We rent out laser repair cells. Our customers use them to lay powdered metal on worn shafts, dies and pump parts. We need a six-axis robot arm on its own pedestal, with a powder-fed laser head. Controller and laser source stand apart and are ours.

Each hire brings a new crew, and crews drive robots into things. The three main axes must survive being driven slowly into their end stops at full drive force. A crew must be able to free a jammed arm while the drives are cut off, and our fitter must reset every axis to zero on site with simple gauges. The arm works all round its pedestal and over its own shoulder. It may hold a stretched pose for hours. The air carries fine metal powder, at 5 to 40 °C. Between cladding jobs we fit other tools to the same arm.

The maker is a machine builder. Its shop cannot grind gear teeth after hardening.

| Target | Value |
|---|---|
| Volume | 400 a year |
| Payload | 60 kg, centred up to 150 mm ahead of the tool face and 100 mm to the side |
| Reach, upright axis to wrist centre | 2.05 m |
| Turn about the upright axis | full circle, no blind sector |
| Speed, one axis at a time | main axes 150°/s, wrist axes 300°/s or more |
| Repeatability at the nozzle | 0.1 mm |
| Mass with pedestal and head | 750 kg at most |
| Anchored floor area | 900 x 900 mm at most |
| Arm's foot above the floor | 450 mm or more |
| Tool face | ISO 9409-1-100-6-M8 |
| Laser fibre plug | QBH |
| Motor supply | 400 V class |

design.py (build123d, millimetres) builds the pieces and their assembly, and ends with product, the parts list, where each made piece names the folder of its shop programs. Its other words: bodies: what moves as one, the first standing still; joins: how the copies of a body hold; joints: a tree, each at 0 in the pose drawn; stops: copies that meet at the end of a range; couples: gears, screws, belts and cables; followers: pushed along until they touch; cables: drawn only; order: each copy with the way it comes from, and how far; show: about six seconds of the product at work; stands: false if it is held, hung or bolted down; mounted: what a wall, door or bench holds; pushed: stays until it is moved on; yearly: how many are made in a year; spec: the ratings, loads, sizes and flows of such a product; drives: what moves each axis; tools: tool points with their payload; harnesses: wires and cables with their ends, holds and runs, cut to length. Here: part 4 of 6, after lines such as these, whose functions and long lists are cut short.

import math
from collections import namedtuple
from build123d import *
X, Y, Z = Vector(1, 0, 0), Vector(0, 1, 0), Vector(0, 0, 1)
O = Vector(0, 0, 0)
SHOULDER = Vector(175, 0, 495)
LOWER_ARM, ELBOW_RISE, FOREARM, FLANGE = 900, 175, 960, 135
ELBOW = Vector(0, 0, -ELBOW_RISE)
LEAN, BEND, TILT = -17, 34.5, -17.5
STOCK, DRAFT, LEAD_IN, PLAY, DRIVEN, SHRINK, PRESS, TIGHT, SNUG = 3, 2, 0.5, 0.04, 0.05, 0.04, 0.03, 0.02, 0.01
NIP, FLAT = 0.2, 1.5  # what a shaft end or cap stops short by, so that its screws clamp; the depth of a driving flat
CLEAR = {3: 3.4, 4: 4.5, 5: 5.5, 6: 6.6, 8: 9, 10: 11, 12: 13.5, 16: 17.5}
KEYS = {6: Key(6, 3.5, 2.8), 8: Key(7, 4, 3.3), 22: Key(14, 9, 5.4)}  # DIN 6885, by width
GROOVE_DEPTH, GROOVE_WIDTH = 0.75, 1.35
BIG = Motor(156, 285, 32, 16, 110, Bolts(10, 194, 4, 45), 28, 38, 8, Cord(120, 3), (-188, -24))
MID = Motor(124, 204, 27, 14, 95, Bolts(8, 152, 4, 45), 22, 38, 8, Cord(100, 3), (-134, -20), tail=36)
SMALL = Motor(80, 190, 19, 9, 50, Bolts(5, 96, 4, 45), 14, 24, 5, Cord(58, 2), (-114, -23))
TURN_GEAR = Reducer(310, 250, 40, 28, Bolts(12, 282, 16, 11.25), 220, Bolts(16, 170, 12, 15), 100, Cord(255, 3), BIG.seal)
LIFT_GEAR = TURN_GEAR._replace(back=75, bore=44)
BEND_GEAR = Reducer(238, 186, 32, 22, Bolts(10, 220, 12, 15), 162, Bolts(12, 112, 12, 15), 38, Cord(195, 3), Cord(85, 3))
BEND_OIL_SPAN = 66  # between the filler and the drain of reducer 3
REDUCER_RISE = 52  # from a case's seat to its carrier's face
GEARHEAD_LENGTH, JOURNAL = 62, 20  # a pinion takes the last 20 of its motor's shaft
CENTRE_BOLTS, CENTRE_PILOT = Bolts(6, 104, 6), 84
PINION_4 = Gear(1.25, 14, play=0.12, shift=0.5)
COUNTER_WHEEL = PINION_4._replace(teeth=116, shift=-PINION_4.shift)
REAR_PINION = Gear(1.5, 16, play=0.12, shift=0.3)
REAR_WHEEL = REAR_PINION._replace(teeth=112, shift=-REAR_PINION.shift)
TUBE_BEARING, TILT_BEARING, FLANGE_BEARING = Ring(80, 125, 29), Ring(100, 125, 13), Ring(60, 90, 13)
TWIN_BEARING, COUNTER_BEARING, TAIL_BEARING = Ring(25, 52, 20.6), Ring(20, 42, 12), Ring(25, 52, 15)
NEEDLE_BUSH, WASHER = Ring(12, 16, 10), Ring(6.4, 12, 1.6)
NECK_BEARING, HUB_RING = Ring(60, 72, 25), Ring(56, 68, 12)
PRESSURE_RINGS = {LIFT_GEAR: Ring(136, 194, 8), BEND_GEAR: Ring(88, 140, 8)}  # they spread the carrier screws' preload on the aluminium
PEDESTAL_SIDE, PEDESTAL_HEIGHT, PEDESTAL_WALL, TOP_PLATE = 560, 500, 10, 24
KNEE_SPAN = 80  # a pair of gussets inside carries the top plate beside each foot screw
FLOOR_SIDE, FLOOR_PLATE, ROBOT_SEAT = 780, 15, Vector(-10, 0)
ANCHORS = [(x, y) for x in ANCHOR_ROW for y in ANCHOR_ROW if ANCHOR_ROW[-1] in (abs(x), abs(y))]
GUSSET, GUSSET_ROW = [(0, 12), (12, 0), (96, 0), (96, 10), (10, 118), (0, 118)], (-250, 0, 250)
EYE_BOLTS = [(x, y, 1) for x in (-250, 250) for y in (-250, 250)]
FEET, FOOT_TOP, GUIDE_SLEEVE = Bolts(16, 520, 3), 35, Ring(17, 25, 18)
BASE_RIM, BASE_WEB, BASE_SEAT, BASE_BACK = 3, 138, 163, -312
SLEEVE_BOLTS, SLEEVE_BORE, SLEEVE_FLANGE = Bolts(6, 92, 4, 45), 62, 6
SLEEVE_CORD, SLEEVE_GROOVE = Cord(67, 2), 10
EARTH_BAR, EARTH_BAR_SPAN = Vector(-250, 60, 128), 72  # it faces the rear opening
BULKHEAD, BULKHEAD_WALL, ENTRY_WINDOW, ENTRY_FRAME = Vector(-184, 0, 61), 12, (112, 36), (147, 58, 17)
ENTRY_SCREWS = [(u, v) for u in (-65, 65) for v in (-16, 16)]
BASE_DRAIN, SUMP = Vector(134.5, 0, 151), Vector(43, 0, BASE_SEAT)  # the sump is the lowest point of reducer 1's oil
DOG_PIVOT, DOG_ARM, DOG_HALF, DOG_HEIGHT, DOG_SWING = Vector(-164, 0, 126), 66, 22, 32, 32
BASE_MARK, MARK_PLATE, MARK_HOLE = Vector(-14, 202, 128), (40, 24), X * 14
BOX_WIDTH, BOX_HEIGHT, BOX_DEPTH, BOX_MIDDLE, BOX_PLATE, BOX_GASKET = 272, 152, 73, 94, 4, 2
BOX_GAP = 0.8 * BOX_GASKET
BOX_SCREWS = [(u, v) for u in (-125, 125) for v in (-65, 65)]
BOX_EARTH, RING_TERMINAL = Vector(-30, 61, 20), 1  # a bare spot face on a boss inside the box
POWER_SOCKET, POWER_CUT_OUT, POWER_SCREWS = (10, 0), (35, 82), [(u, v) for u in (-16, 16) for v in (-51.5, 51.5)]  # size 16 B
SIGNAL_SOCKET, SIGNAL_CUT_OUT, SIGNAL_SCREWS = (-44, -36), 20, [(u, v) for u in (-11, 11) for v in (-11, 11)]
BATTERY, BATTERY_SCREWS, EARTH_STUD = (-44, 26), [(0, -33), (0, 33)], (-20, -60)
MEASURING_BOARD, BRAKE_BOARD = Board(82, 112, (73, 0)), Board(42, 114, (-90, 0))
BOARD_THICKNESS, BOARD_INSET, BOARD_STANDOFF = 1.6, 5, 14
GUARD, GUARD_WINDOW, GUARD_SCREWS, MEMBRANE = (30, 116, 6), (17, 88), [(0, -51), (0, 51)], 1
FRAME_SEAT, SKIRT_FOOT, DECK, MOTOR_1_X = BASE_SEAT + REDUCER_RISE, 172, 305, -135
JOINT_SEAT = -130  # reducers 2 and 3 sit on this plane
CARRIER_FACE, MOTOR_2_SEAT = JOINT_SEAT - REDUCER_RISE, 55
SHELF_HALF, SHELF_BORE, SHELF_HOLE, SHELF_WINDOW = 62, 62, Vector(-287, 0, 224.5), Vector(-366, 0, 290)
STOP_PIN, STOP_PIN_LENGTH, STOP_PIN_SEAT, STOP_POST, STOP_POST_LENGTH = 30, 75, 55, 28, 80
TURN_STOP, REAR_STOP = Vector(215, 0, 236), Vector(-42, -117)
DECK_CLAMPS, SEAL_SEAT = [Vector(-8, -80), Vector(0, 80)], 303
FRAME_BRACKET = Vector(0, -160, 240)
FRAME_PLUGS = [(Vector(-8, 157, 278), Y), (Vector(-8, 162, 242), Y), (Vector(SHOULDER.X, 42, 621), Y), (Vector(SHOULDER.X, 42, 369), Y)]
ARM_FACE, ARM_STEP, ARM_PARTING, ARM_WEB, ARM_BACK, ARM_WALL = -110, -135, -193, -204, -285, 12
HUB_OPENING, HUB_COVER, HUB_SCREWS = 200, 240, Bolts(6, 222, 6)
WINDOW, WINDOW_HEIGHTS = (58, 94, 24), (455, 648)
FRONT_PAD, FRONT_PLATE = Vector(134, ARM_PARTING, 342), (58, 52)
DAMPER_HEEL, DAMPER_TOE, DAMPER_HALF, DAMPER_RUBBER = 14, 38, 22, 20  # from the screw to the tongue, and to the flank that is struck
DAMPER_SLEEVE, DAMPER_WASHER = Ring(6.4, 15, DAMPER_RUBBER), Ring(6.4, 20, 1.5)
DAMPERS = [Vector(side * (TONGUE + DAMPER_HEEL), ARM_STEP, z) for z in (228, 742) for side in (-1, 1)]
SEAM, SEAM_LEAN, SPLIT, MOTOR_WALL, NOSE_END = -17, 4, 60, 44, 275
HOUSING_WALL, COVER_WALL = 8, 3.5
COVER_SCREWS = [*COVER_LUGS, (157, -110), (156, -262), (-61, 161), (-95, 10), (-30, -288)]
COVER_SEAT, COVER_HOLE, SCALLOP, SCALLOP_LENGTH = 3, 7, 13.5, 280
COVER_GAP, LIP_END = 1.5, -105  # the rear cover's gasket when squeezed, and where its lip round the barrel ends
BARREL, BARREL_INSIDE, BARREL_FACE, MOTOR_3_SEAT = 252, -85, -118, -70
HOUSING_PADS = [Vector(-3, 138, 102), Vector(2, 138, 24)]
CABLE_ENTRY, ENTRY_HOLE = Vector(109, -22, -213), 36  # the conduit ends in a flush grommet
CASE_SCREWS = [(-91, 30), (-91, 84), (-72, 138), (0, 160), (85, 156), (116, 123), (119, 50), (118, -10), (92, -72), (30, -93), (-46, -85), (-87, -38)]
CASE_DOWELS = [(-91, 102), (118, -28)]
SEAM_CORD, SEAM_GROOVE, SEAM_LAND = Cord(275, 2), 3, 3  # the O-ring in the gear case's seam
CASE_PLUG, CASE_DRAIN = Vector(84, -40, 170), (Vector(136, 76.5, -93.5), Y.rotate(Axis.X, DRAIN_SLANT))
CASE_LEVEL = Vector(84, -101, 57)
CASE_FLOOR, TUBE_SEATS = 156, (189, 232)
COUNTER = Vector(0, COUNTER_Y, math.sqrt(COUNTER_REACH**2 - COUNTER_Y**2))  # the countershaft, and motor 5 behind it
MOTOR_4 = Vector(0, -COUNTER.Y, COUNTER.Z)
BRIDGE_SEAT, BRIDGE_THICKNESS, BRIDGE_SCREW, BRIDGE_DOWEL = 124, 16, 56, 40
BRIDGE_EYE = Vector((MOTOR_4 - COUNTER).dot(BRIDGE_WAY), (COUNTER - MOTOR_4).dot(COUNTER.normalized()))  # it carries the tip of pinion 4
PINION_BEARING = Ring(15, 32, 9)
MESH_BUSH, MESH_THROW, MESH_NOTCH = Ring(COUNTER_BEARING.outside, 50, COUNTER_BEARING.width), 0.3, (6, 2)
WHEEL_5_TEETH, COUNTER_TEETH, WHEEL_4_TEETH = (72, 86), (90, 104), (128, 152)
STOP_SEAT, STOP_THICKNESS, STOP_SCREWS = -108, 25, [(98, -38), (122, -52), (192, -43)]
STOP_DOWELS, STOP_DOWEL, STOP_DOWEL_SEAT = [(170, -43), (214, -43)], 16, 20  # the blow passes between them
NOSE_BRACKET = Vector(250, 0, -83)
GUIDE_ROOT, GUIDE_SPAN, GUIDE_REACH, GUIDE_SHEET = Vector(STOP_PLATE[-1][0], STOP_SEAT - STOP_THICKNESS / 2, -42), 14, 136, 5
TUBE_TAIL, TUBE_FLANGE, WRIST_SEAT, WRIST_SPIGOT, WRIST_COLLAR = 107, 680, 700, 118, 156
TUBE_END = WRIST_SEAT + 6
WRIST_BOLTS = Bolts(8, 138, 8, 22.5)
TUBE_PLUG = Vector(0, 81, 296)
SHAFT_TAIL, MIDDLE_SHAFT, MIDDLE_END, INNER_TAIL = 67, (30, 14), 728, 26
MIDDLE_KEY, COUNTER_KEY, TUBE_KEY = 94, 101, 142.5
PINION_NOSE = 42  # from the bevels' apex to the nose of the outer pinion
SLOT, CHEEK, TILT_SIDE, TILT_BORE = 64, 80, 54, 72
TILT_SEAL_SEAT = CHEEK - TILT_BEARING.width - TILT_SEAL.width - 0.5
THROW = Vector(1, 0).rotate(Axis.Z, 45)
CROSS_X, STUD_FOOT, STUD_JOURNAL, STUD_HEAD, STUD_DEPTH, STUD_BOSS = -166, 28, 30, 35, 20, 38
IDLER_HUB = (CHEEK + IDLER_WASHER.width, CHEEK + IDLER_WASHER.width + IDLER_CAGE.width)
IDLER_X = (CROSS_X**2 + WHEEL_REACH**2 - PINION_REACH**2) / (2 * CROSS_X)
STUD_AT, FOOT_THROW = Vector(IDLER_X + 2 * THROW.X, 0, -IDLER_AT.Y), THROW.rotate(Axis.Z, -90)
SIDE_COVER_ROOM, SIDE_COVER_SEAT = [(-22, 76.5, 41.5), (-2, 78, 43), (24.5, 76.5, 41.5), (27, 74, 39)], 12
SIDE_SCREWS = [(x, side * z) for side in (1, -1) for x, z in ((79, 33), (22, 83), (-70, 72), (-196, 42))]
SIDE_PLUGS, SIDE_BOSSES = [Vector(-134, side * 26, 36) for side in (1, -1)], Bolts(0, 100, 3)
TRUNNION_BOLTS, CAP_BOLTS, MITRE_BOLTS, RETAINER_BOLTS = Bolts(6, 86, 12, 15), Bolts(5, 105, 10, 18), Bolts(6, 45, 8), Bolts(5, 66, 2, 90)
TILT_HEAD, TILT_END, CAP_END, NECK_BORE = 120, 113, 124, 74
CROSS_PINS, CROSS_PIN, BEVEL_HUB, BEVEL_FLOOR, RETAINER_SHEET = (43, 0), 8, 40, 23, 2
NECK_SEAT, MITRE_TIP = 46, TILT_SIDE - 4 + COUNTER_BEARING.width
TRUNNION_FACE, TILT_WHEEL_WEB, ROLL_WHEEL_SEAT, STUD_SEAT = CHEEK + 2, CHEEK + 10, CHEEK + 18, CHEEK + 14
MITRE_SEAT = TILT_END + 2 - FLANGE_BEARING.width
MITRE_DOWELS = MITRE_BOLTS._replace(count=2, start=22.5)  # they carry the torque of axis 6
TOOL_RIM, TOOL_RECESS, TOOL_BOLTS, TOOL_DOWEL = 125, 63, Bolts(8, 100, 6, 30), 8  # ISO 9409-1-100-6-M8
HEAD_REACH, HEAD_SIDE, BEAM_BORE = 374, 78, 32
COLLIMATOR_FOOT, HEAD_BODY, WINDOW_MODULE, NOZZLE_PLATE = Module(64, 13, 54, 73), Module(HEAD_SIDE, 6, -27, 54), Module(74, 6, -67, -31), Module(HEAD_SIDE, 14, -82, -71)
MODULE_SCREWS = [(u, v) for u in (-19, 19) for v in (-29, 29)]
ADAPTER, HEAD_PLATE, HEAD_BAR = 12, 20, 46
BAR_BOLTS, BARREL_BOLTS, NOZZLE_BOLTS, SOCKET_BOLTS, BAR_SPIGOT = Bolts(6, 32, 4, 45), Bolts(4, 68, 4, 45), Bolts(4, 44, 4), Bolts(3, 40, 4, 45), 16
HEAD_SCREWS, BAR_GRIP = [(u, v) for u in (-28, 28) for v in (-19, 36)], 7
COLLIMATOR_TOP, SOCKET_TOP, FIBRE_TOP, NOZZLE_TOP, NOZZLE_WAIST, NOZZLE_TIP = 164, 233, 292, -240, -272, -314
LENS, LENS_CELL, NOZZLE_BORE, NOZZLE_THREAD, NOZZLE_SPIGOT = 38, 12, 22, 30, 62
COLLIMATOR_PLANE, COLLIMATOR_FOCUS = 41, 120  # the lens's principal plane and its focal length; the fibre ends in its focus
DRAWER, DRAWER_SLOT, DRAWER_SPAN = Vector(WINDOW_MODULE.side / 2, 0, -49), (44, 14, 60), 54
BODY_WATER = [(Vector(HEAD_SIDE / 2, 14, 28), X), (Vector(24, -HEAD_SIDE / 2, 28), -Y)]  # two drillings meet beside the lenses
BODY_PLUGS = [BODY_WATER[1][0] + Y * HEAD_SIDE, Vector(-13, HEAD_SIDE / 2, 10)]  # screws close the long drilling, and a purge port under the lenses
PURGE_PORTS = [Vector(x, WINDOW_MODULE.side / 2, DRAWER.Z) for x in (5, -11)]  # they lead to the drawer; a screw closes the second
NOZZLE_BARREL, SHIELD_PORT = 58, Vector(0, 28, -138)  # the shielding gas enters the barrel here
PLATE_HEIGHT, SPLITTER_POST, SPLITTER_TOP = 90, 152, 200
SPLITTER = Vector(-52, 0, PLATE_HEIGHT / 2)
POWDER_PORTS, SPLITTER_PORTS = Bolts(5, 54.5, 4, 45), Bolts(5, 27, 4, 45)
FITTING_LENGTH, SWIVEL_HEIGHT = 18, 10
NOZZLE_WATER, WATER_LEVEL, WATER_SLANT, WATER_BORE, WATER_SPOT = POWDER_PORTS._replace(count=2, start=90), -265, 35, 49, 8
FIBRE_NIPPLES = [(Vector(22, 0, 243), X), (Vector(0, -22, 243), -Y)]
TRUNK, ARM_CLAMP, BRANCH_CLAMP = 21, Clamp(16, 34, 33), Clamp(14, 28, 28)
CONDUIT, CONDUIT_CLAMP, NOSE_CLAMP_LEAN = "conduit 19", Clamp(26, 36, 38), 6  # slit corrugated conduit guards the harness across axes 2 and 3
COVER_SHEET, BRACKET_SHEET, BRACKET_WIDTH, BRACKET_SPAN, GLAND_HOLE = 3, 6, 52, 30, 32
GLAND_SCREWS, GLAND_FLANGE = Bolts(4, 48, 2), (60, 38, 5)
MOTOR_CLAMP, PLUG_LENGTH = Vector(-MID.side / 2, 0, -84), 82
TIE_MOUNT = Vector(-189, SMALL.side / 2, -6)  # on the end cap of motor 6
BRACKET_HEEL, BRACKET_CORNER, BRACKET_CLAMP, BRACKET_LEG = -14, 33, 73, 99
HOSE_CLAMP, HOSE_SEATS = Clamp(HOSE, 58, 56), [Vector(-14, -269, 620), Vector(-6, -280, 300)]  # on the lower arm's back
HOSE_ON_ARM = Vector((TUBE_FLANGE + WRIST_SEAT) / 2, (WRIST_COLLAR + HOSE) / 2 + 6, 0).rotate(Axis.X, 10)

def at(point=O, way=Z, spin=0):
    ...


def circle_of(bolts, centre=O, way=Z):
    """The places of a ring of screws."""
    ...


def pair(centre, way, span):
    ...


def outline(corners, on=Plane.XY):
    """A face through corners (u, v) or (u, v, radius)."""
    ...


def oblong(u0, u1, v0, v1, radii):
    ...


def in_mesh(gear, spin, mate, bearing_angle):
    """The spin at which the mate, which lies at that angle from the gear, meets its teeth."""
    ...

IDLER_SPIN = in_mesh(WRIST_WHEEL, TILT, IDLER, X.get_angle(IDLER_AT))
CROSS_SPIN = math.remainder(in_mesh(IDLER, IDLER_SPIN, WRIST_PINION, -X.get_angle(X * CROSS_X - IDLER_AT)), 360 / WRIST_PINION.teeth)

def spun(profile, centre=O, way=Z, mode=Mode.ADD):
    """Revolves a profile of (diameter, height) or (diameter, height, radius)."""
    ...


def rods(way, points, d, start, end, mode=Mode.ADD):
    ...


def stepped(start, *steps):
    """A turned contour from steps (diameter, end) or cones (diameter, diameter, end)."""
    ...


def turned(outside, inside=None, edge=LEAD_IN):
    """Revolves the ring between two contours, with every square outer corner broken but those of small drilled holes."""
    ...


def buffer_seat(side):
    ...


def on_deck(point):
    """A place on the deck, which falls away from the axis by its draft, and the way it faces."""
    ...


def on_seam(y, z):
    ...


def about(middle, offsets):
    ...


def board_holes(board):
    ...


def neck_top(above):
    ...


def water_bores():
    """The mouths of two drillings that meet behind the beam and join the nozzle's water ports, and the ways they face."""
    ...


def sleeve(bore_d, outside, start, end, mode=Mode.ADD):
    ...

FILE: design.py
def make_signal_socket():
    with BuildPart() as socket:
        extrude(outline(oblong(-14.5, 14.5, -14.5, 14.5, 3)), 3, Z)
        spun([(0, -12), *stepped(-12, (SIGNAL_CUT_OUT - 0.4, 0), (23, 20)), (0, 20)])
        rods(Z, SIGNAL_SCREWS, CLEAR[3], 0, 3, Mode.SUBTRACT)
    return socket.part


def make_signal_plug():
    with BuildPart() as plug:
        turned(stepped(20, (27, 38), (24, 66), (18, PLUG_LENGTH)))
    return plug.part


def make_battery():
    with BuildPart() as pack:
        extrude(outline(oblong(-6, 6, -38, 38, 3)), 2, Z)
        extrude(outline(oblong(-16, 16, -27, 27, 3)), 18, Z)
        rods(Z, BATTERY_SCREWS, CLEAR[3], 0, 2, Mode.SUBTRACT)
    return pack.part


# ---------------------------------------------------------------- bought: parts of the laser head

def make_lens():
    with BuildPart() as lens:
        spun([(0, 1), (16, 1, 40), (32, 4), (32, 0), (LENS - PLAY, 0), (LENS - PLAY, LENS_CELL), (32, LENS_CELL), (32, 8), (0, 8)])
    return lens.part


def make_glass_drawer():
    """It slides in along its Z; the beam passes along its Y."""
    width, height, depth = DRAWER_SLOT
    with BuildPart() as drawer:
        extrude(outline(oblong(0.1 - width / 2, width / 2 - 0.1, 0.1 - height / 2, height / 2 - 0.1, 6.5)), depth - 1, -Z)
        extrude(outline(oblong(-33, 33, -15, 15, 3)), 6, Z)
        extrude(outline(oblong(-14, 14, -10, 10, 3)), 20, Z)
        rods(Z, pair(O, X, DRAWER_SPAN), CLEAR[4], 0, 6, Mode.SUBTRACT)
        rods(Y, [Z * -DRAWER.X], 30, -height, height, Mode.SUBTRACT)
    return drawer.part


def make_fibre_socket():
    with BuildPart() as socket:
        turned(stepped(-4, (30 - PLAY, 0), (47, 4), (31, 22), (33, 52), (27, SOCKET_TOP - COLLIMATOR_TOP)), stepped(-4, (16, SOCKET_TOP - COLLIMATOR_TOP)))
        rods(Z, circle_of(SOCKET_BOLTS), CLEAR[3], 0, 4, Mode.SUBTRACT)
    return socket.part


def make_fibre_plug():
    with BuildPart() as plug:
        turned(stepped(COLLIMATOR_PLANE + COLLIMATOR_FOCUS - COLLIMATOR_TOP, (16, SOCKET_TOP - COLLIMATOR_TOP), (20, 88), (15, 12, FIBRE_TOP - COLLIMATOR_TOP)))
        for mouth, way in FIBRE_NIPPLES:
            rods(way, [mouth - Z * COLLIMATOR_TOP], 9, 0, -14)
    return plug.part


def make_fitting():
    with BuildPart() as fitting:
        turned(stepped(-4, (5, 0), (9.5, FITTING_LENGTH - 3), (8, FITTING_LENGTH - 1.5), (9.5, FITTING_LENGTH)), stepped(-4, (2.5, 4), (6, FITTING_LENGTH)), edge=0.3)
    return fitting.part


def make_swivel_fitting():
    """Its tube leaves along X."""
    with BuildPart() as fitting:
        turned(stepped(-4, (5, 0), (10, SWIVEL_HEIGHT + 6)), edge=0.3)
        rods(X, [Z * SWIVEL_HEIGHT], 9.5, 0, FITTING_LENGTH)
        spun([(0, -2), *stepped(-2, (3, 6), (6, FITTING_LENGTH)), (0, FITTING_LENGTH)], Z * SWIVEL_HEIGHT, X, Mode.SUBTRACT)
        sleeve(0, 2.5, -4, SWIVEL_HEIGHT, Mode.SUBTRACT)
    return fitting.part


def make_powder_splitter():
    with BuildPart() as splitter:
        turned(stepped(-13, (8, 0), (24, 30), (12, SPLITTER_POST), (38, SPLITTER_POST + 26), (38, 12, SPLITTER_POST + 38), (10, SPLITTER_TOP)))
        rods(-Z, circle_of(SPLITTER_PORTS, Z * SPLITTER_POST), 9, 0, FITTING_LENGTH)
    return splitter.part


# ---------------------------------------------------------------- where each copy stands, what carries it, and the order of assembly

WORLD = Location()
FOOT = Pos(0, 0, PEDESTAL_HEIGHT) * Rot(0, 0, 180)
TABLE = FOOT * Pos(-ROBOT_SEAT)
ARM = FOOT * Pos(SHOULDER) * Rot(0, LEAN, 0)
UPPER = ARM * Pos(0, 0, LOWER_ARM) * Rot(0, BEND, 0) * Pos(-ELBOW)
WRIST = UPPER * Pos(FOREARM, 0, 0)
HAND = WRIST * Rot(0, TILT, 0)
LASER = HAND * Pos(HEAD_REACH, 0, 0)
PANEL = FOOT * at((BASE_BACK - 2 * BOX_GAP - BOX_DEPTH, 0, BOX_MIDDLE), -X, 180)
BOX = PANEL * Pos(0, 0, -BOX_DEPTH - BOX_GAP)
MOTORS = {
    1: ("Big motor", BIG, "frame", FOOT * at((MOTOR_1_X, 0, DECK), -Z, 90)),
    2: ("Big motor", BIG, "frame", FOOT * at(SHOULDER + Y * MOTOR_2_SEAT, -Y)),
    3: ("Elbow motor", MID, "elbow", UPPER * at(ELBOW + Y * MOTOR_3_SEAT, -Y, -30)),
    4: ("Wrist motor", SMALL, "elbow", UPPER * at(MOTOR_4 + X * MOTOR_WALL, X)),
    5: ("Wrist motor", SMALL, "elbow", UPPER * at(COUNTER + X * MOTOR_WALL, X)),
    6: ("Wrist motor", SMALL, "elbow", UPPER * at(X * (MOTOR_WALL - GEARHEAD_LENGTH), X)),
}
HOSE_TIES = [("flange", LASER, (-8, 0, 368), (-2, 0, 7)), ("tilt", HAND, (178, 55, 353), (-2, 2, -5))]
PLACES, BODIES, JOINS, HOLDS, MOTOR_COPIES = {}, {"base": []}, [], {}, {}


def spot(place, point=O):
    return list((place * Pos(Vector(point))).position)


def heading(place, way=Z):
    return list((Vector(spot(place, way)) - place.position).normalized())


def copy_of(name, body, place):
    PLACES.setdefault(name, []).append(place)
    BODIES.setdefault(body, []).append(last(name))
    return last(name)


def last(name):
    return f"{name}-{len(PLACES[name])}"


def put(name, body, *places, way=Z, travel=60, **joins):
    """A step of the order. `way` is where the copies come from, in the piece's own axes; joins are given as kind=copy."""
    names = [copy_of(name, body, place) for place in places]
    JOINS.extend([each, other, kind] for each in names for kind, other in joins.items())
    return {"put": names, "from": heading(places[0], way), "travel": travel}


def together(*steps):
    """The parts of one bought unit."""
    return {**steps[0], "put": [name for step in steps for name in step["put"]]}


def singly(step):
    return [{**step, "put": [name]} for name in step["put"]]


def aside(name, steps, place, way, travel):
    return [{"group": name, "steps": steps}, {"put": ["@" + name], "from": heading(place, way), "travel": travel}]


def screws(m, length, body, place, points=(O,), rise=0, head="Cap"):
    """Screws that point down the place's Z, their heads bearing `rise` above the points."""
    return put(f"{head} screw M{m}x{length}", body, *[place * Pos(Vector(point) + Z * rise) for point in points], travel=length + 2)


def bolt_ring(bolts, length, body, place, rise, head="Cap"):
    return screws(bolts.m, length, body, place, circle_of(bolts), rise, head)


def bearing(name, place, outer_body, seat, inner_body, shaft, way=Z, travel=60):
    return together(put(name + " outer", outer_body, place, way=way, travel=travel, press=seat), put(name + " inner", inner_body, place, press=shaft))


def retainer(body, place):
    return [put("Bearing retainer", body, place), bolt_ring(RETAINER_BOLTS, 10, body, place, RETAINER_SHEET, "Button")]


def key(width, length, body, place, shaft_d, level):
    return put(f"Key {width}x{length}", body, place * at((shaft_d / 2 - KEYS[width].in_shaft, 0, level), X), travel=KEYS[width].in_shaft + 0.5)


def o_ring(cord, body, place, level=0, way=Z, travel=50):
    """In the groove of the face at that level, which looks that way."""
    return put("O-ring {}x{}".format(*cord), body, place * Pos(Z * level + way * (0.5 - GROOVE_DEPTH) * cord.thickness), way=way, travel=travel)


def motor(axis, spin=0):
    name, _, body, place = MOTORS[axis]
    step = together(put(name, body, place, way=-Z), *[put(f"{name} {part}", body, place) for part in ("stator", "brake", "resolver")],
                    put(name + " rotor", f"rotor {axis}", place * Rot(0, 0, spin)))
    MOTOR_COPIES[axis] = [last(name), last(name + " rotor")]
    return step


def mount_motor(axis, steps, length, travel):
    _, size, body, place = MOTORS[axis]
    return [*aside(f"motor {axis}", [*steps, o_ring(size.seal, body, place, travel=travel)], place, -Z, travel), bolt_ring(size.bolts, length, body, place * at(O, -Z), size.flange)]


def reducer(name, size, case_body, carrier_body, place, turned_by=0, *own_input):
    unit = together(put(name + " case", case_body, place), put(name + " carrier", carrier_body, place * Rot(0, 0, turned_by)), *own_input)
    return [unit, o_ring(size.case_seal, case_body, place, way=-Z, travel=90), o_ring(size.carrier_seal, carrier_body, place, REDUCER_RISE)]


def carrier_screws(axis, size, height):
    web = ARM * at((0, ARM_WEB, height), -Y)
    return [put(f"Pressure ring {axis}", "lower arm", web, travel=100), bolt_ring(size.carrier_bolts, 55, "lower arm", web, PRESSURE_RINGS[size].width)]


def damper_screws(body, seats):
    return [put("Damper sleeve", body, *seats, travel=40), put("Damper washer", body, *[seat * Pos(0, 0, DAMPER_RUBBER) for seat in seats], travel=30),
            put("Button screw M6x35", body, *[seat * Pos(0, 0, DAMPER_RUBBER + DAMPER_WASHER.width) for seat in seats], travel=37)]


def harness_clamp(hold, name, clamp, body, place, length):
    steps = [put(name, body, place, travel=20), screws(6, length, body, place, pair(O, X, clamp.span), clamp.height)]
    HOLDS[hold] = {"by": last(name), "at": spot(place, Z * clamp.height / 2), "along": heading(place, Y)}
    return steps


def gland(hold, body, place):
    steps = [put("Gland", body, place, travel=20), bolt_ring(GLAND_SCREWS, 14, body, place, GLAND_FLANGE[2])]
    HOLDS[hold] = {"by": last("Gland"), "at": spot(place, Z * 12), "along": heading(place)}
    return steps


def column(sides):
    """It is welded upside down and still open, so that the top plate gets a fillet inside as well as outside."""
    half = PEDESTAL_SIDE / 2
    yield put("Top plate", "base", TABLE)
    for side in sides:
        yield put("Pedestal wall", "base", side * at((-half, PEDESTAL_WALL - half, FLOOR_PLATE), -Y), weld="Top plate-1")
    for screw, outward, wall in zip(circle_of(FEET, ROBOT_SEAT - Z * TOP_PLATE), (X, Y, -Y), (4, 1, 3)):
        along = outward.cross(Z)
        corner = screw + outward * (half - PEDESTAL_WALL - screw.dot(outward)) - along * PEDESTAL_WALL / 2
        knees = [TABLE * Plane(point, x_dir=-outward, z_dir=along).location for point in pair(corner, along, KNEE_SPAN)]
        step = put("Gusset", "base", *knees, way=Y, travel=PEDESTAL_HEIGHT, weld="Top plate-1")
        JOINS.extend([name, f"Pedestal wall-{wall}", "weld"] for name in step["put"])
        yield step


def pedestal():
    half, sides = PEDESTAL_SIDE / 2, [Pos(ROBOT_SEAT) * Rot(0, 0, 90 * k) for k in range(4)]
    yield put("Floor plate", "base", sides[0])
    yield from aside("column", list(column(sides)), TABLE, Z, 60)
    for k, side in enumerate(sides):
        wall = f"Pedestal wall-{(k + 1) % 4 + 1}"
        step = put("Gusset", "base", *[side * at((half, y + PEDESTAL_WALL / 2, FLOOR_PLATE), -Y) for y in GUSSET_ROW], way=X, travel=130, weld=wall)
        JOINS.extend([[wall, "Floor plate-1", "weld"], [wall, f"Pedestal wall-{k + 1}", "weld"], *[[name, "Floor plate-1", "weld"] for name in step["put"]]])
        yield step
    yield put("Anchor", "base", *[sides[0] * Pos(x, y, FLOOR_PLATE) for x, y in ANCHORS])
    yield put("Eye bolt", "base", *[TABLE * at(point, Z, 70 * (point[1] < 0)) for point in EYE_BOLTS])
    yield put("Guide sleeve", "base", *[FOOT * at(point) for point in circle_of(FEET, Z * -6)[1:]])

def turntable():
    """Frame, reducer 1 and base are joined upside down, before they go on the pedestal."""
    seat, gear = FOOT * at(Z * FRAME_SEAT, -Z), FOOT * at(Z * (DECK - BIG.reach))
    yield put("Frame", "frame", FOOT)
    yield put("Stop pin", "frame", FOOT * at(TURN_STOP + Z * STOP_PIN_SEAT, -Z))
    yield put("Stop post", "frame", FOOT * at(*on_deck(REAR_STOP)), travel=25)
    yield put("Seal 70", "frame", FOOT * at(Z * SEAL_SEAT, -Z), travel=140, press="Frame-1")
    yield from aside("reducer 1", [*reducer("Reducer 1", TURN_GEAR, "frame", "base", seat, 0, put("Reducer 1 input", "centre gear", seat)),
                                   put("Centre gear", "centre gear", gear), bolt_ring(CENTRE_BOLTS, 20, "centre gear", gear, JOURNAL / 2)], seat, Z, 160)
    yield bolt_ring(TURN_GEAR.case_bolts, 45, "frame", seat, TURN_GEAR.flange)
    pivot, buffers = FOOT * Pos(DOG_PIVOT), [FOOT * buffer_seat(side) for side in (1, -1)]
    yield from aside("foot", [put("Base", "base", FOOT), put("Drain plug", "base", FOOT * at(BASE_DRAIN - X, X), travel=170),
                              put("Stop dog", "stop dog", pivot), put("Dog stud", "base", pivot, travel=80, press="Base-1"),
                              put("Stop buffer", "base", *buffers), *damper_screws("base", buffers)], FOOT, -Z, 60)
    web = FOOT * at(Z * BASE_WEB, -Z)
    yield bolt_ring(TURN_GEAR.carrier_bolts, 45, "base", web, 0)
    yield from aside("sleeve", [put("Cable sleeve", "base", FOOT * at(Z * BASE_WEB)),
                                put("O-ring {}x{}".format(*SLEEVE_CORD), "base", FOOT * at(Z * (BASE_WEB + SLEEVE_GROOVE)), travel=170)], web, Z, 320)
    yield put("Washer", "base", *[web * Pos(point) for point in circle_of(SLEEVE_BOLTS, Z * SLEEVE_FLANGE)], travel=18)
    yield bolt_ring(SLEEVE_BOLTS, 16, "base", web, SLEEVE_FLANGE + WASHER.width)
    yield put("Mark plate", "base", FOOT * Pos(BASE_MARK), travel=20)
    yield screws(6, 12, "base", FOOT * Pos(BASE_MARK), rise=COVER_SHEET, head="Button")


def shoulder():
    seat, turn, lift = FOOT * at(SHOULDER + Y * JOINT_SEAT, -Y), MOTORS[1][3], MOTORS[2][3]
    yield from aside("turntable", list(turntable()), FOOT, Z, 80)
    yield from singly(put("Foot washer", "base", *[FOOT * at(point) for point in circle_of(FEET, Z * FOOT_TOP)], travel=20))
    yield from singly(bolt_ring(FEET, 60, "base", FOOT, FOOT_TOP + 3))
    bar, bracket = FOOT * at(EARTH_BAR, -X), FOOT * at(FRAME_BRACKET, -Y)
    yield put("Earth bar", "base", bar, travel=90)
    yield screws(5, 18, "base", bar, pair(O, X, EARTH_BAR_SPAN), 9)
    yield put("Cable bracket", "frame", bracket)
    yield screws(6, 16, "frame", bracket, pair(O, X, BRACKET_SPAN), BRACKET_SHEET)
    yield put("Hole plug", "frame", FOOT * at(SHELF_HOLE), travel=20, press="Frame-1")
    yield put("Oil plug", "frame", *[FOOT * at(point, way) for point, way in FRAME_PLUGS], travel=14)
    yield from mount_motor(1, [motor(1, 90), put("Pinion 1", "rotor 1", turn * at(Z * (BIG.reach - JOURNAL), Z, 90)),
                               put("End washer", "rotor 1", turn * at(Z * (BIG.reach + NIP))), screws(8, 20, "rotor 1", turn, rise=BIG.reach + NIP + 2.5)], 30, 80)
    yield from aside("reducer 2", reducer("Reducer 2", LIFT_GEAR, "frame", "lower arm", seat, -LEAN), seat, Z, 120)
    yield bolt_ring(LIFT_GEAR.case_bolts, 45, "frame", seat, LIFT_GEAR.flange)
    yield from mount_motor(2, [motor(2), put("Reducer 2 input", "rotor 2", lift), screws(8, 25, "rotor 2", lift, rise=BIG.reach + 10)], 30, 170)
    yield put("Lower arm", "lower arm", ARM, way=-Y, travel=90)
    yield from carrier_screws(2, LIFT_GEAR, 0)
    seats = [ARM * at(point, Y, 180 * (point.Z < LOWER_ARM / 2)) for point in DAMPERS]
    for seat, over in zip(seats, (False, True, True, False)):
        yield put("Damper", "lower arm", seat * at(Z * DAMPER_RUBBER, -Z, 180) if over else seat, way=-Z if over else Z, travel=30)
    yield from damper_screws("lower arm", seats)
    yield put("Front plate", "lower arm", ARM * at(FRONT_PAD, X))
    yield screws(6, 12, "lower arm", ARM * at(FRONT_PAD, X), rise=COVER_SHEET, head="Button")


def wrist():
    left, right, nose, apex = HAND * at(O, Y), HAND * at(O, -Y), HAND * at(O, X), X * CROSS_X
    yield put("Wrist fork", "forearm", WRIST)
    for axis, way, pin in ((5, Y, CROSS_PINS[0]), (6, -Y, CROSS_PINS[1])):
        body, shaft, side = f"cross shaft {axis}", f"Cross shaft {axis}", WRIST * at(apex, way)
        yield bearing("Twin bearing", side * Pos(0, 0, CHEEK - TWIN_BEARING.width), "forearm", "Wrist fork-1", body, shaft + "-1")
        yield from retainer("forearm", side * Pos(0, 0, CHEEK))
        wheel = put(f"Bevel wheel {axis}", body, WRIST * at(apex, -Y), press=shaft + "-1")
        yield {"put": wheel["put"], "path": [list(Vector(heading(WRIST, move)) * length) for move, length in ((-Y, 14), (-X, 170))]}
        steps = [put(shaft, body, side * Rot(0, 0, way.Y * CROSS_SPIN))]
        if axis == 5:
            steps.append(put("Needle bush", body, side * Pos(0, 0, BEVEL_FLOOR), way=-Z, press=shaft + "-1"))
        yield from aside(body, steps, side, Z, 130)
        yield put(f"Dowel {CROSS_PIN}x{BEVEL_HUB}", body, side * Rot(0, 0, way.Y * CROSS_SPIN) * at((BEVEL_HUB / 2, 0, pin), -X), travel=130, press=shaft + "-1")
    yield put("Tilt body", "tilt", HAND, way=X, travel=170)
    for side, hub in ((left, "Tilt wheel-1"), (right, "Trunnion-1")):
        yield put("Tilt seal", "forearm", side * Pos(0, 0, TILT_SEAL_SEAT), press="Wrist fork-1")
        yield bearing("Tilt bearing", side * Pos(0, 0, CHEEK - TILT_BEARING.width), "forearm", "Wrist fork-1", "tilt", hub)
    yield from aside("tilt wheel", [put("Tilt wheel", "tilt", left), put("Preload ring", "tilt", left * Pos(0, 0, CHEEK), way=-Z),
                                    bearing("Counter bearing", left * Pos(0, 0, MITRE_TIP - COUNTER_BEARING.width), "tilt", "Tilt wheel-1", "mitre shaft", "Mitre shaft-1", -Z)], left, Z, 60)
    yield bolt_ring(TRUNNION_BOLTS, 45, "tilt", left, TILT_WHEEL_WEB)
    yield from aside("trunnion", [put("Trunnion", "tilt", right),
                                  bearing("Twin bearing", right * Pos(0, 0, TRUNNION_FACE - TWIN_BEARING.width), "tilt", "Trunnion-1", "mitre shaft", "Mitre shaft-1"),
                                  *retainer("tilt", right * Pos(0, 0, TRUNNION_FACE)), put("Gear shim", "mitre shaft", left * Pos(0, 0, TWIN_BEARING.width - TRUNNION_FACE)),
                                  put("Mitre shaft", "mitre shaft", left)], right, Z, 160)
    yield bolt_ring(TRUNNION_BOLTS, 40, "tilt", right, TRUNNION_FACE)
    yield put("Roll wheel", "mitre shaft", right)
    yield put("End washer", "mitre shaft", right * Pos(0, 0, ROLL_WHEEL_SEAT))
    yield screws(8, 16, "mitre shaft", right, rise=ROLL_WHEEL_SEAT + 2.5, head="Button")
    for axis, way in ((5, Y), (6, -Y)):
        body, idler, cover = f"idler {axis}", WRIST * at((IDLER_X, 0, STUD_AT.Z), way), WRIST * at(way * CHEEK, way)
        yield from aside(body, [put("Idler sleeve", "forearm", idler), put("Idler stud", "forearm", idler * Pos(THROW)),
                                put("Idler cage", "forearm", idler * Pos(0, 0, IDLER_HUB[0]), way=-Z),
                                put("Idler", body, idler * Rot(0, 0, way.Y * IDLER_SPIN), way=-Z),
                                put("Idler washer", "forearm", idler * Pos(0, 0, CHEEK), way=-Z)], idler, Z, 50)
        yield screws(10, 55, "forearm", idler, [THROW + FOOT_THROW], STUD_SEAT)
        yield put("Side cover", "forearm", cover)
        yield screws(5, 20, "forearm", cover, SIDE_SCREWS, SIDE_COVER_SEAT)
        yield put("Oil plug", "forearm", *[cover * Pos(plug) for plug in SIDE_PLUGS], travel=14)
    pins = [nose * at(point, Z, MITRE_DOWELS.start) for point in circle_of(MITRE_DOWELS, Z * (MITRE_SEAT - 10))]
    yield from aside("mitre hub", [put("Mitre hub", "flange", HAND * at(O, -X)), put("Diamond pin 6x20", "flange", *pins, press="Mitre hub-1")], nose, Z, 110)
    yield put("Neck bearing", "tilt", nose * Pos(0, 0, NECK_SEAT), travel=80, press="Tilt body-1")  # it centres the hub for the tool flange
    yield put("Hub ring", "flange", nose * Pos(0, 0, MITRE_SEAT - HUB_RING.width))
    yield bearing("Flange bearing", nose * Pos(0, 0, MITRE_SEAT), "tilt", "Tilt body-1", "flange", "Tool flange-1")
    yield put("Nose cap", "tilt", nose)
    yield bolt_ring(CAP_BOLTS, 14, "tilt", nose, CAP_END - 5)
    yield put("Seal 70", "tilt", nose * at(Z * CAP_END, -Z), way=-Z, press="Nose cap-1")
    yield put("Tool flange", "flange", nose)
    yield bolt_ring(MITRE_BOLTS, 30, "flange", nose, FLANGE - 13)


def drive_shafts():
    axis, apex = UPPER * at(O, X), WRIST * at(X * CROSS_X, X)
    yield put("Middle shaft", "middle shaft", axis)
    yield put("Needle bush", "middle shaft", axis * Pos(0, 0, SHAFT_TAIL), way=-Z, press="Middle shaft-1")
    yield put("Needle bush", "middle shaft", axis * Pos(0, 0, MIDDLE_END - NEEDLE_BUSH.width), press="Middle shaft-1")
    yield bearing("Twin bearing", axis * Pos(0, 0, TUBE_END - TWIN_BEARING.width), "forearm", "Forearm tube-1", "middle shaft", "Middle shaft-1")
    yield put("Gear shim", "middle shaft", axis * Pos(0, 0, TUBE_END))
    yield put("Bevel pinion 5", "middle shaft", apex, press="Middle shaft-1")
    yield put("Needle bush", "middle shaft", apex * Pos(0, 0, -PINION_NOSE - NEEDLE_BUSH.width), press="Bevel pinion 5-1")
    yield put("Inner shaft", "inner shaft", axis, travel=760)
    yield put("Thrust washer", "inner shaft", apex * Pos(0, 0, -PINION_NOSE))
    yield put("Bevel pinion 6", "inner shaft", apex, press="Inner shaft-1")


def upper_arm():
    axis, tube, back = UPPER * at(O, X), UPPER * at(O, X, -90), UPPER * at(X * MOTOR_WALL, -X)
    toward_counter = math.degrees(math.atan2(COUNTER.Z, COUNTER.Y))
    counter_spin = in_mesh(REAR_WHEEL, -90, REAR_PINION, toward_counter)
    counter, bridge = UPPER * at(COUNTER, X, counter_spin), UPPER * at(COUNTER + X * BRIDGE_SEAT, -X, 90 - toward_counter)
    yield put("Gear case", "elbow", UPPER)
    yield from aside("countershaft", [put("Mesh bush", "elbow", bridge * Pos(MESH_THROW, 0, BRIDGE_SEAT - CASE_FLOOR - MESH_BUSH.width), glue="Gear case-1"),
                                      bearing("Counter bearing", counter * Pos(0, 0, CASE_FLOOR), "elbow", "Mesh bush-1", "countershaft", "Countershaft-1", -Z),
                                      put("Countershaft", "countershaft", counter, way=-Z)], counter, -Z, 120)
    yield bearing("Tube bearing", axis * Pos(0, 0, TUBE_SEATS[1]), "elbow", "Gear case-1", "forearm", "Forearm tube-1")
    yield put("Seal 100", "elbow", axis * at(Z * NOSE_END, -Z), way=-Z, press="Gear case-1")
    yield put("Forearm tube", "forearm", tube, travel=190)
    yield put("Bearing spacer", "forearm", tube, way=-Z, travel=180)
    yield bearing("Tube bearing", axis * at(Z * TUBE_SEATS[0], -Z), "elbow", "Gear case-1", "forearm", "Forearm tube-1", travel=150)
    yield key(22, 28, "forearm", tube, TUBE_BEARING.bore, TUBE_KEY)
    yield put("Wheel 4", "forearm", tube, way=-Z, travel=120, press="Forearm tube-1")
    yield put("Lock nut", "forearm", tube * Pos(0, 0, WHEEL_4_TEETH[0] - 18), way=-Z, travel=80)
    yield from aside("shafts", list(drive_shafts()), axis, Z, 720)
    yield from retainer("forearm", tube * Pos(0, 0, TUBE_END))
    yield bearing("Tail bearing", axis * Pos(0, 0, TUBE_TAIL), "forearm", "Forearm tube-1", "middle shaft", "Middle shaft-1", -Z, 110)
    for name, point in zip(("Dowel 6x20", "Diamond pin 6x20"), pair(Z * -10, X, 2 * BRIDGE_DOWEL)):
        yield put(name, "elbow", bridge * Pos(point), press="Gear case-1")
    yield from aside("bridge", [put("Mesh bush", "elbow", bridge * at((MESH_THROW, 0, MESH_BUSH.width), -Z)),
                                together(put("Counter bearing outer", "elbow", bridge, press="Mesh bush-2"), put("Counter bearing inner", "countershaft", bridge)),
                                put("Bearing bridge", "elbow", bridge, glue="Mesh bush-2")], bridge, Z, 80)
    yield screws(8, 20, "elbow", bridge, pair(O, X, 2 * BRIDGE_SCREW), BRIDGE_THICKNESS - 8)
    yield bearing("Pinion bearing", bridge * Pos(BRIDGE_EYE + Z * (BRIDGE_THICKNESS - PINION_BEARING.width)), "elbow", "Bearing bridge-1", "rotor 4", "Pinion 4-1")
    yield key(6, 18, "countershaft", counter, COUNTER_BEARING.bore, COUNTER_KEY)
    yield put("Counter wheel", "countershaft", counter, way=-Z, travel=100, press="Countershaft-1")
    yield key(6, 18, "middle shaft", axis, TAIL_BEARING.bore, MIDDLE_KEY)
    yield put("Wheel 5", "middle shaft", axis, way=-Z, travel=100)
    yield put("Circlip", "middle shaft", axis * Pos(0, 0, WHEEL_5_TEETH[0] - 1.2), way=-Z)
    dowel, relieved = (Vector(y, z, SPLIT + 10) for y, z in CASE_DOWELS)
    yield put("Dowel 6x20", "elbow", axis * at(dowel, -Z), press="Gear case-1")
    yield put("Diamond pin 6x20", "elbow", axis * Plane(relieved, x_dir=relieved - dowel, z_dir=-Z).location, press="Gear case-1")
    cord = axis * Pos(0, 0, SPLIT + (0.5 - GROOVE_DEPTH) * SEAM_CORD.thickness)
    yield from aside("housing", [put("Elbow housing", "elbow", UPPER), put("Seam ring", "elbow", cord)], axis, -Z, 110)
    yield screws(8, 35, "elbow", back, [(y, -z) for y, z in CASE_SCREWS])
    gearhead = axis * Pos(0, 0, MOTOR_WALL)
    yield from aside("gearhead", [together(put("Gearhead case", "elbow", gearhead), put("Gearhead carrier", "inner shaft", gearhead)), o_ring(SMALL.seal, "elbow", gearhead)], axis, -Z, 130)
    yield from aside("motor 6", [motor(6), put("Gearhead sun", "rotor 6", MOTORS[6][3], press=last("Wrist motor rotor")), o_ring(SMALL.seal, "elbow", MOTORS[6][3])], axis, -Z, 80)
    yield bolt_ring(SMALL.bolts, 80, "elbow", back, GEARHEAD_LENGTH + SMALL.flange)
    yield put("Tie mount", "elbow", UPPER * at(TIE_MOUNT, Y), travel=15, glue=MOTOR_COPIES[6][0])
    for number, centre, spin, wheel_teeth, length in ((4, MOTOR_4, in_mesh(COUNTER_WHEEL, counter_spin, PINION_4, 180), COUNTER_TEETH, 45),
                                                      (5, COUNTER, in_mesh(REAR_WHEEL, 0, REAR_PINION, toward_counter), WHEEL_5_TEETH, 25)):
        body, pinion = f"rotor {number}", UPPER * at(centre, X, spin)
        yield from mount_motor(number, [motor(number), put(f"Pinion {number}", body, pinion, press=last("Wrist motor rotor")), screws(5, length, body, pinion, rise=wheel_teeth[1] - 5)], 18, 190)
    yield from aside("wrist", list(wrist()), axis, Z, 90)
    yield from singly(bolt_ring(WRIST_BOLTS, 40, "forearm", axis * at(Z * (TUBE_FLANGE - STOCK), -Z), 0))
    stop, bracket = UPPER * at(Y * STOP_SEAT, -Y), UPPER * at(NOSE_BRACKET, -Z, 180)
    for kind, (x, y) in zip(("Dowel", "Diamond pin"), STOP_DOWELS):  # the diamond's lands face the blow
        yield put(f"{kind} {STOP_DOWEL}x40", "elbow", stop * Pos(x, y, -STOP_DOWEL_SEAT), press="Gear case-1")
    yield put("Stop plate", "elbow", stop)
    yield screws(10, 30, "elbow", stop, STOP_SCREWS, STOP_THICKNESS - 11)
    guide = UPPER * at(GUIDE_ROOT, X, 180)
    yield put("Conduit arm", "elbow", guide)
    yield screws(6, 16, "elbow", guide, pair(O, Y, GUIDE_SPAN), GUIDE_SHEET)
    yield put("Oil plug", "elbow", UPPER * at(CASE_PLUG), travel=14)
    yield put("Oil plug", "elbow", UPPER * at(CASE_LEVEL, -Y), travel=14)
    yield put("Drain plug", "elbow", UPPER * at(*CASE_DRAIN), travel=14)
    yield put("Oil plug", "forearm", tube * at(TUBE_PLUG, Y), travel=14)
    yield put("Set screw M8x8", "elbow", *[UPPER * at(pad - Y, Y) for pad in HOUSING_PADS], travel=14)  # they close the holes for extra equipment
    yield put("Cable bracket", "elbow", bracket)
    yield screws(6, 16, "elbow", bracket, pair(O, X, BRACKET_SPAN), BRACKET_SHEET)
    seat, flange = UPPER * at(ELBOW + Y * JOINT_SEAT, -Y), MOTORS[3][3]
    yield from aside("drive 3", [put("Motor flange", "elbow", flange), *mount_motor(3, [motor(3)], 30, 50)], seat, Z, 310)
    socket = put("Reducer 3 input", "rotor 3", flange * Pos(0, 0, MOTOR_3_SEAT - JOINT_SEAT))
    yield from aside("reducer 3", reducer("Reducer 3", BEND_GEAR, "elbow", "lower arm", seat, BEND, socket), seat, Z, 120)
    yield bolt_ring(BEND_GEAR.case_bolts, 55, "elbow", seat, BEND_GEAR.flange)


def harness_clamps():
    """They close on the laid harness. The entry frame is closed round the trunk outside the base, and screwed on through the rear opening."""
    on_frame, on_nose = PLACES["Cable bracket"]
    bulkhead, outside = FOOT * at(BULKHEAD, -X), at((0, BRACKET_CORNER, BRACKET_CLAMP), Y)
    yield put("Entry frame", "base", bulkhead, travel=170)
    yield screws(5, 25, "base", bulkhead, ENTRY_SCREWS, ENTRY_FRAME[2])
    HOLDS["base"] = {"by": "Entry frame-1", "at": spot(bulkhead, Z * ENTRY_FRAME[2] / 2), "along": heading(bulkhead)}
    yield from harness_clamp("deck", "Arm clamp", ARM_CLAMP, "frame", FOOT * at(*on_deck(DECK_CLAMPS[0])), 40)
    yield from harness_clamp("branch", "Branch clamp", BRANCH_CLAMP, "frame", FOOT * at(*on_deck(DECK_CLAMPS[1])), 35)
    yield from harness_clamp("frame", "Conduit clamp", CONDUIT_CLAMP, "frame", on_frame * outside, 45)
    yield from harness_clamp("guide", "Conduit clamp", CONDUIT_CLAMP, "elbow", PLACES["Conduit arm"][0] * at((GUIDE_REACH, 0, GUIDE_SHEET), Z, 90), 45)
    yield from harness_clamp("nose", "Conduit clamp", CONDUIT_CLAMP, "elbow", on_nose * at((0, BRACKET_CORNER - BRACKET_SHEET, BRACKET_CLAMP), -Y, 90 + NOSE_CLAMP_LEAN), 45)
    yield put("Grommet", "elbow", UPPER * at(CABLE_ENTRY, X), travel=20, snap="Elbow housing-1")
    HOLDS["entry"] = {"by": "Grommet-1", "at": spot(UPPER, CABLE_ENTRY - X * HOUSING_WALL / 2), "along": heading(UPPER, X)}
    yield from harness_clamp("motors", "Arm clamp", ARM_CLAMP, "elbow", MOTORS[3][3] * at(MOTOR_CLAMP, -X, 90), 40)


def hub_covers():
    yield put("Oil plug", "lower arm", *[ARM * at(point, -Y) for point in pair((0, ARM_WEB, LOWER_ARM), Z, BEND_OIL_SPAN)], travel=14)
    for hold, height in (("shoulder", 0), ("elbow", LOWER_ARM)):
        place = ARM * at((0, ARM_BACK, height), -Y)
        for turn in (0, 180):
            yield put("Hub cover", "lower arm", place * Rot(0, 0, turn), way=X, travel=HUB_COVER / 2 + 30)
        yield bolt_ring(HUB_SCREWS, 12, "lower arm", place, COVER_SHEET, "Button")
        yield from gland(hold, "lower arm", place * Pos(0, 0, COVER_SHEET))


def connector_panel():
    power, signal, battery = PANEL * Pos(*POWER_SOCKET, BOX_PLATE), PANEL * Pos(*SIGNAL_SOCKET, BOX_PLATE), PANEL * at(BATTERY, -Z)
    yield put("Connector plate", "base", PANEL)
    for name, board in (("Measuring board", MEASURING_BOARD), ("Brake board", BRAKE_BOARD)):
        inward = PANEL * at((*board.middle, BOX_PLATE), -Z, 180)
        yield put("Standoff", "base", *[inward * Pos(*hole) for hole in board_holes(board)], way=-Z, travel=20, press="Connector plate-1")
        yield put(name, "base", inward * Pos(0, 0, BOARD_STANDOFF))
        yield screws(3, 8, "base", inward, board_holes(board), BOARD_STANDOFF + BOARD_THICKNESS)
    guard = PANEL * Pos(*BRAKE_BOARD.middle, BOX_PLATE + 0.8 * MEMBRANE)
    yield put("Button membrane", "base", guard * Pos(0, 0, -0.9 * MEMBRANE))
    yield put("Button guard", "base", guard)
    yield screws(5, 10, "base", guard, GUARD_SCREWS, GUARD[2], "Button")
    yield put("Power socket", "base", power)
    yield screws(4, 8, "base", power, POWER_SCREWS, 4)
    yield put("Signal socket", "base", signal)
    yield screws(3, 8, "base", signal, SIGNAL_SCREWS, 3)
    yield screws(5, 12, "base", PANEL, [EARTH_STUD], BOX_PLATE)
    yield put("Earth nut", "base", PANEL * at((*EARTH_STUD, -RING_TERMINAL), -Z), travel=12)
    yield put("Battery", "base", battery)
    yield screws(3, 6, "base", battery, BATTERY_SCREWS, 2)


def closing():
    gasket = PANEL * Pos(0, 0, -(BOX_GASKET + BOX_GAP) / 2)
    yield put("Box gasket", "base", gasket * Pos(0, 0, -BOX_DEPTH - BOX_GAP))
    yield put("Connector box", "base", BOX)
    yield screws(5, 10, "base", BOX, [BOX_EARTH], RING_TERMINAL, "Button")
    yield put("Box gasket", "base", gasket)
    yield from aside("panel", list(connector_panel()), PANEL, Z, 45)
    yield screws(6, 90, "base", PANEL, BOX_SCREWS, BOX_PLATE)
    yield put("Power plug", "base", PLACES["Power socket"][0])
    yield put("Signal plug", "base", PLACES["Signal socket"][0])
    yield put("Window plug", "lower arm", *[ARM * at((0, ARM_FACE, z), Y) for z in WINDOW_HEIGHTS], travel=22, snap="Lower arm-1")
    yield put("Cover gasket", "elbow", UPPER, way=-X, travel=300, glue="Elbow housing-1")
    yield put("Rear cover", "elbow", UPPER * Pos(-COVER_GAP, 0, 0), way=-X, travel=300)
    for seat in [UPPER * at(on_seam(y, z) - X * (COVER_SEAT + COVER_GAP), -X) for y, z in COVER_SCREWS]:
        yield put("Washer", "elbow", seat, travel=18)
        yield screws(6, 16, "elbow", seat, rise=WASHER.width)

def laser_head():
    adapter, plate = HAND * at(X * FLANGE, X), LASER * at(X * (-HEAD_SIDE / 2 - HEAD_PLATE), X)
    yield put("Diamond pin 8x16", "flange", adapter * Pos(TOOL_BOLTS.pcd / 2, 0, -8), press="Tool flange-1")
    yield from aside("bracket", [put("Head bar", "flange", adapter * Pos(0, 0, ADAPTER)), put("Head adapter", "flange", adapter, way=-Z),
                                 bolt_ring(BAR_BOLTS, 20, "flange", adapter * at(Z * 4, -Z), 0)], adapter, Z, 30)
    yield bolt_ring(TOOL_BOLTS, 20, "flange", adapter, ADAPTER)
    yield put("Head plate", "flange", plate)
    yield bolt_ring(BAR_BOLTS, 20, "flange", plate, BAR_GRIP)
    yield put("Head body", "flange", LASER, way=X)
    yield screws(6, 30, "flange", plate * at(O, -Z, 180), HEAD_SCREWS)
    lenses = Z * (HEAD_BODY.top - 4 - LENS_CELL)
    yield put("Focusing lens", "flange", LASER * at(lenses, -Z), way=-Z)
    yield put("Collimating lens", "flange", LASER * at(lenses))
    yield put("Collimator barrel", "flange", LASER)
    yield bolt_ring(BARREL_BOLTS, 30, "flange", LASER, COLLIMATOR_FOOT.top)
    yield from aside("nozzle barrel", [put("Nozzle barrel", "flange", LASER), put("Nozzle plate", "flange", LASER),
                                       bolt_ring(NOZZLE_BOLTS, 20, "flange", LASER, neck_top(WINDOW_MODULE) - 6), put("Window module", "flange", LASER)], LASER, -Z, 60)
    yield screws(4, 60, "flange", LASER * at(Z * (NOZZLE_PLATE.bottom + 5), -Z), MODULE_SCREWS)
    yield put("Nozzle", "flange", LASER, way=-Z)
    for mouth, way in water_bores():
        yield put("Set screw M5x5", "flange", LASER * at(mouth, way), travel=10)
    yield put("Nozzle cone", "flange", LASER, way=-Z)
    drawer, socket = LASER * at(DRAWER, X), LASER * at(Z * COLLIMATOR_TOP)
    yield together(put("Glass drawer", "flange", drawer, travel=70), put("Cover glass", "flange", LASER * at(Z * (DRAWER.Z - 1))))
    yield screws(4, 14, "flange", drawer, pair(O, X, DRAWER_SPAN), 6)
    yield put("Button screw M5x10", "flange", *[LASER * at(port, Y) for port in BODY_PLUGS + PURGE_PORTS[1:]], travel=12)
    yield put("Fibre socket", "flange", socket)
    yield bolt_ring(SOCKET_BOLTS, 10, "flange", socket, 4)
    yield put("Fibre plug", "flange", socket, travel=80)
    yield put("Powder splitter", "flange", LASER * at(SPLITTER), travel=15)
    yield from singly(put("Fitting", "flange", *[LASER * at(point) for point in circle_of(POWDER_PORTS, Z * NOZZLE_TOP)], travel=6))
    for (port, way), lead in zip([BODY_WATER[1], (PURGE_PORTS[0], Y), (SHIELD_PORT, Y)], (Z * 2 - X, X + Z, X + Z)):
        yield put("Swivel fitting", "flange", LASER * Plane(port, x_dir=lead, z_dir=way).location, travel=6)
    yield from singly(put("Fitting", "flange", *[LASER * at(point) for point in circle_of(NOZZLE_WATER, Z * NOZZLE_TOP)], travel=6))
    yield put("Fitting", "flange", LASER * at(*BODY_WATER[0]), travel=6)
    for seat in [ARM * at(seat, -Y) for seat in HOSE_SEATS]:
        yield put("Hose clamp", "lower arm", seat, travel=20)
        yield screws(6, 65, "lower arm", seat, pair(O, X, HOSE_CLAMP.span), HOSE_CLAMP.height)
    collar = UPPER * Plane(X * HOSE_ON_ARM.X, x_dir=(0, -HOSE_ON_ARM.Y, -HOSE_ON_ARM.Z), z_dir=X).location
    yield {"put": put("Arm tie", "forearm", collar, tie="Forearm tube-1")["put"], "in_place": "tied"}


ORDER = [*pedestal(), *shoulder(), *aside("upper arm", list(upper_arm()), UPPER, Y, 90),
         *carrier_screws(3, BEND_GEAR, LOWER_ARM), *harness_clamps(), *hub_covers(), *closing(), *laser_head()]


# ---------------------------------------------------------------- wiring and hoses
# The controller stands in a cabinet of its own. It fuses every rail, and its stop chain cuts the drives and the brake supply.
#   400 V phases: one drive for each motor; power socket, harness, motor's sealed power plug.
#   PE: the socket's two leading earth contacts go to the connector plate and to the earth bar in the base, which earths the box and each motor.
#   +24V_BRAKE, 3.5 A: power socket, brake board, harness, motor's power plug. RELEASE lifts all six brakes.
#   +24V_RESCUE, 2 A: from ahead of the stop chain and backed by a battery, through a key switch on the cabinet that also opens RELEASE.
#   It feeds the brakes, and arms their buttons, which release axes 2 to 6 in pulses and axis 1 for as long as its button is held.
#   +24V, 0.2 A, and the RS-485 link: signal socket, link lead, measuring board, which feeds and reads the six resolvers.
#   BATT, 7.2 V: battery, measuring board; keeps the turn counts while the controller is off.

MOTOR_AMPS = {1: 13.2, 2: 13.2, 3: 7.8, 4: 2.8, 5: 2.8, 6: 2.8}
BRAKE_AMPS = {1: 0.9, 2: 0.9, 3: 0.6, 4: 0.35, 5: 0.35, 6: 0.35}
PHASE_WIRE = {BIG: "2.5 mm2 PTFE 600 V", MID: "1 mm2 PTFE 600 V", SMALL: "0.75 mm2 PTFE 600 V"}
BRAKE_WIRE, EARTH_WIRE = "0.25 mm2 PTFE 600 V", PHASE_WIRE[BIG] + " green-yellow"
SOCKET_BACK = BOX_PLATE - 12


def wire_end(on, by, place, point, way, **more):
    return {"on": on, "by": by, "at": spot(place, point), "out": heading(place, way), **more}


def breakout(place, point, way):
    return {"at": spot(place, point), "along": heading(place, way)}


def run(start, length, stop, place=WORLD, *points, **more):
    return {"via": [start, length, *[spot(place, point) for point in points], stop], **more}


def contacts(middle, columns, rows, pitch):
    grid = [((u - (columns - 1) / 2) * pitch, ((rows - 1) / 2 - v) * pitch) for v in range(rows) for u in range(columns)]
    return {str(k + 1): spot(PANEL, (*point, SOCKET_BACK)) for k, point in enumerate(about(middle, grid))}
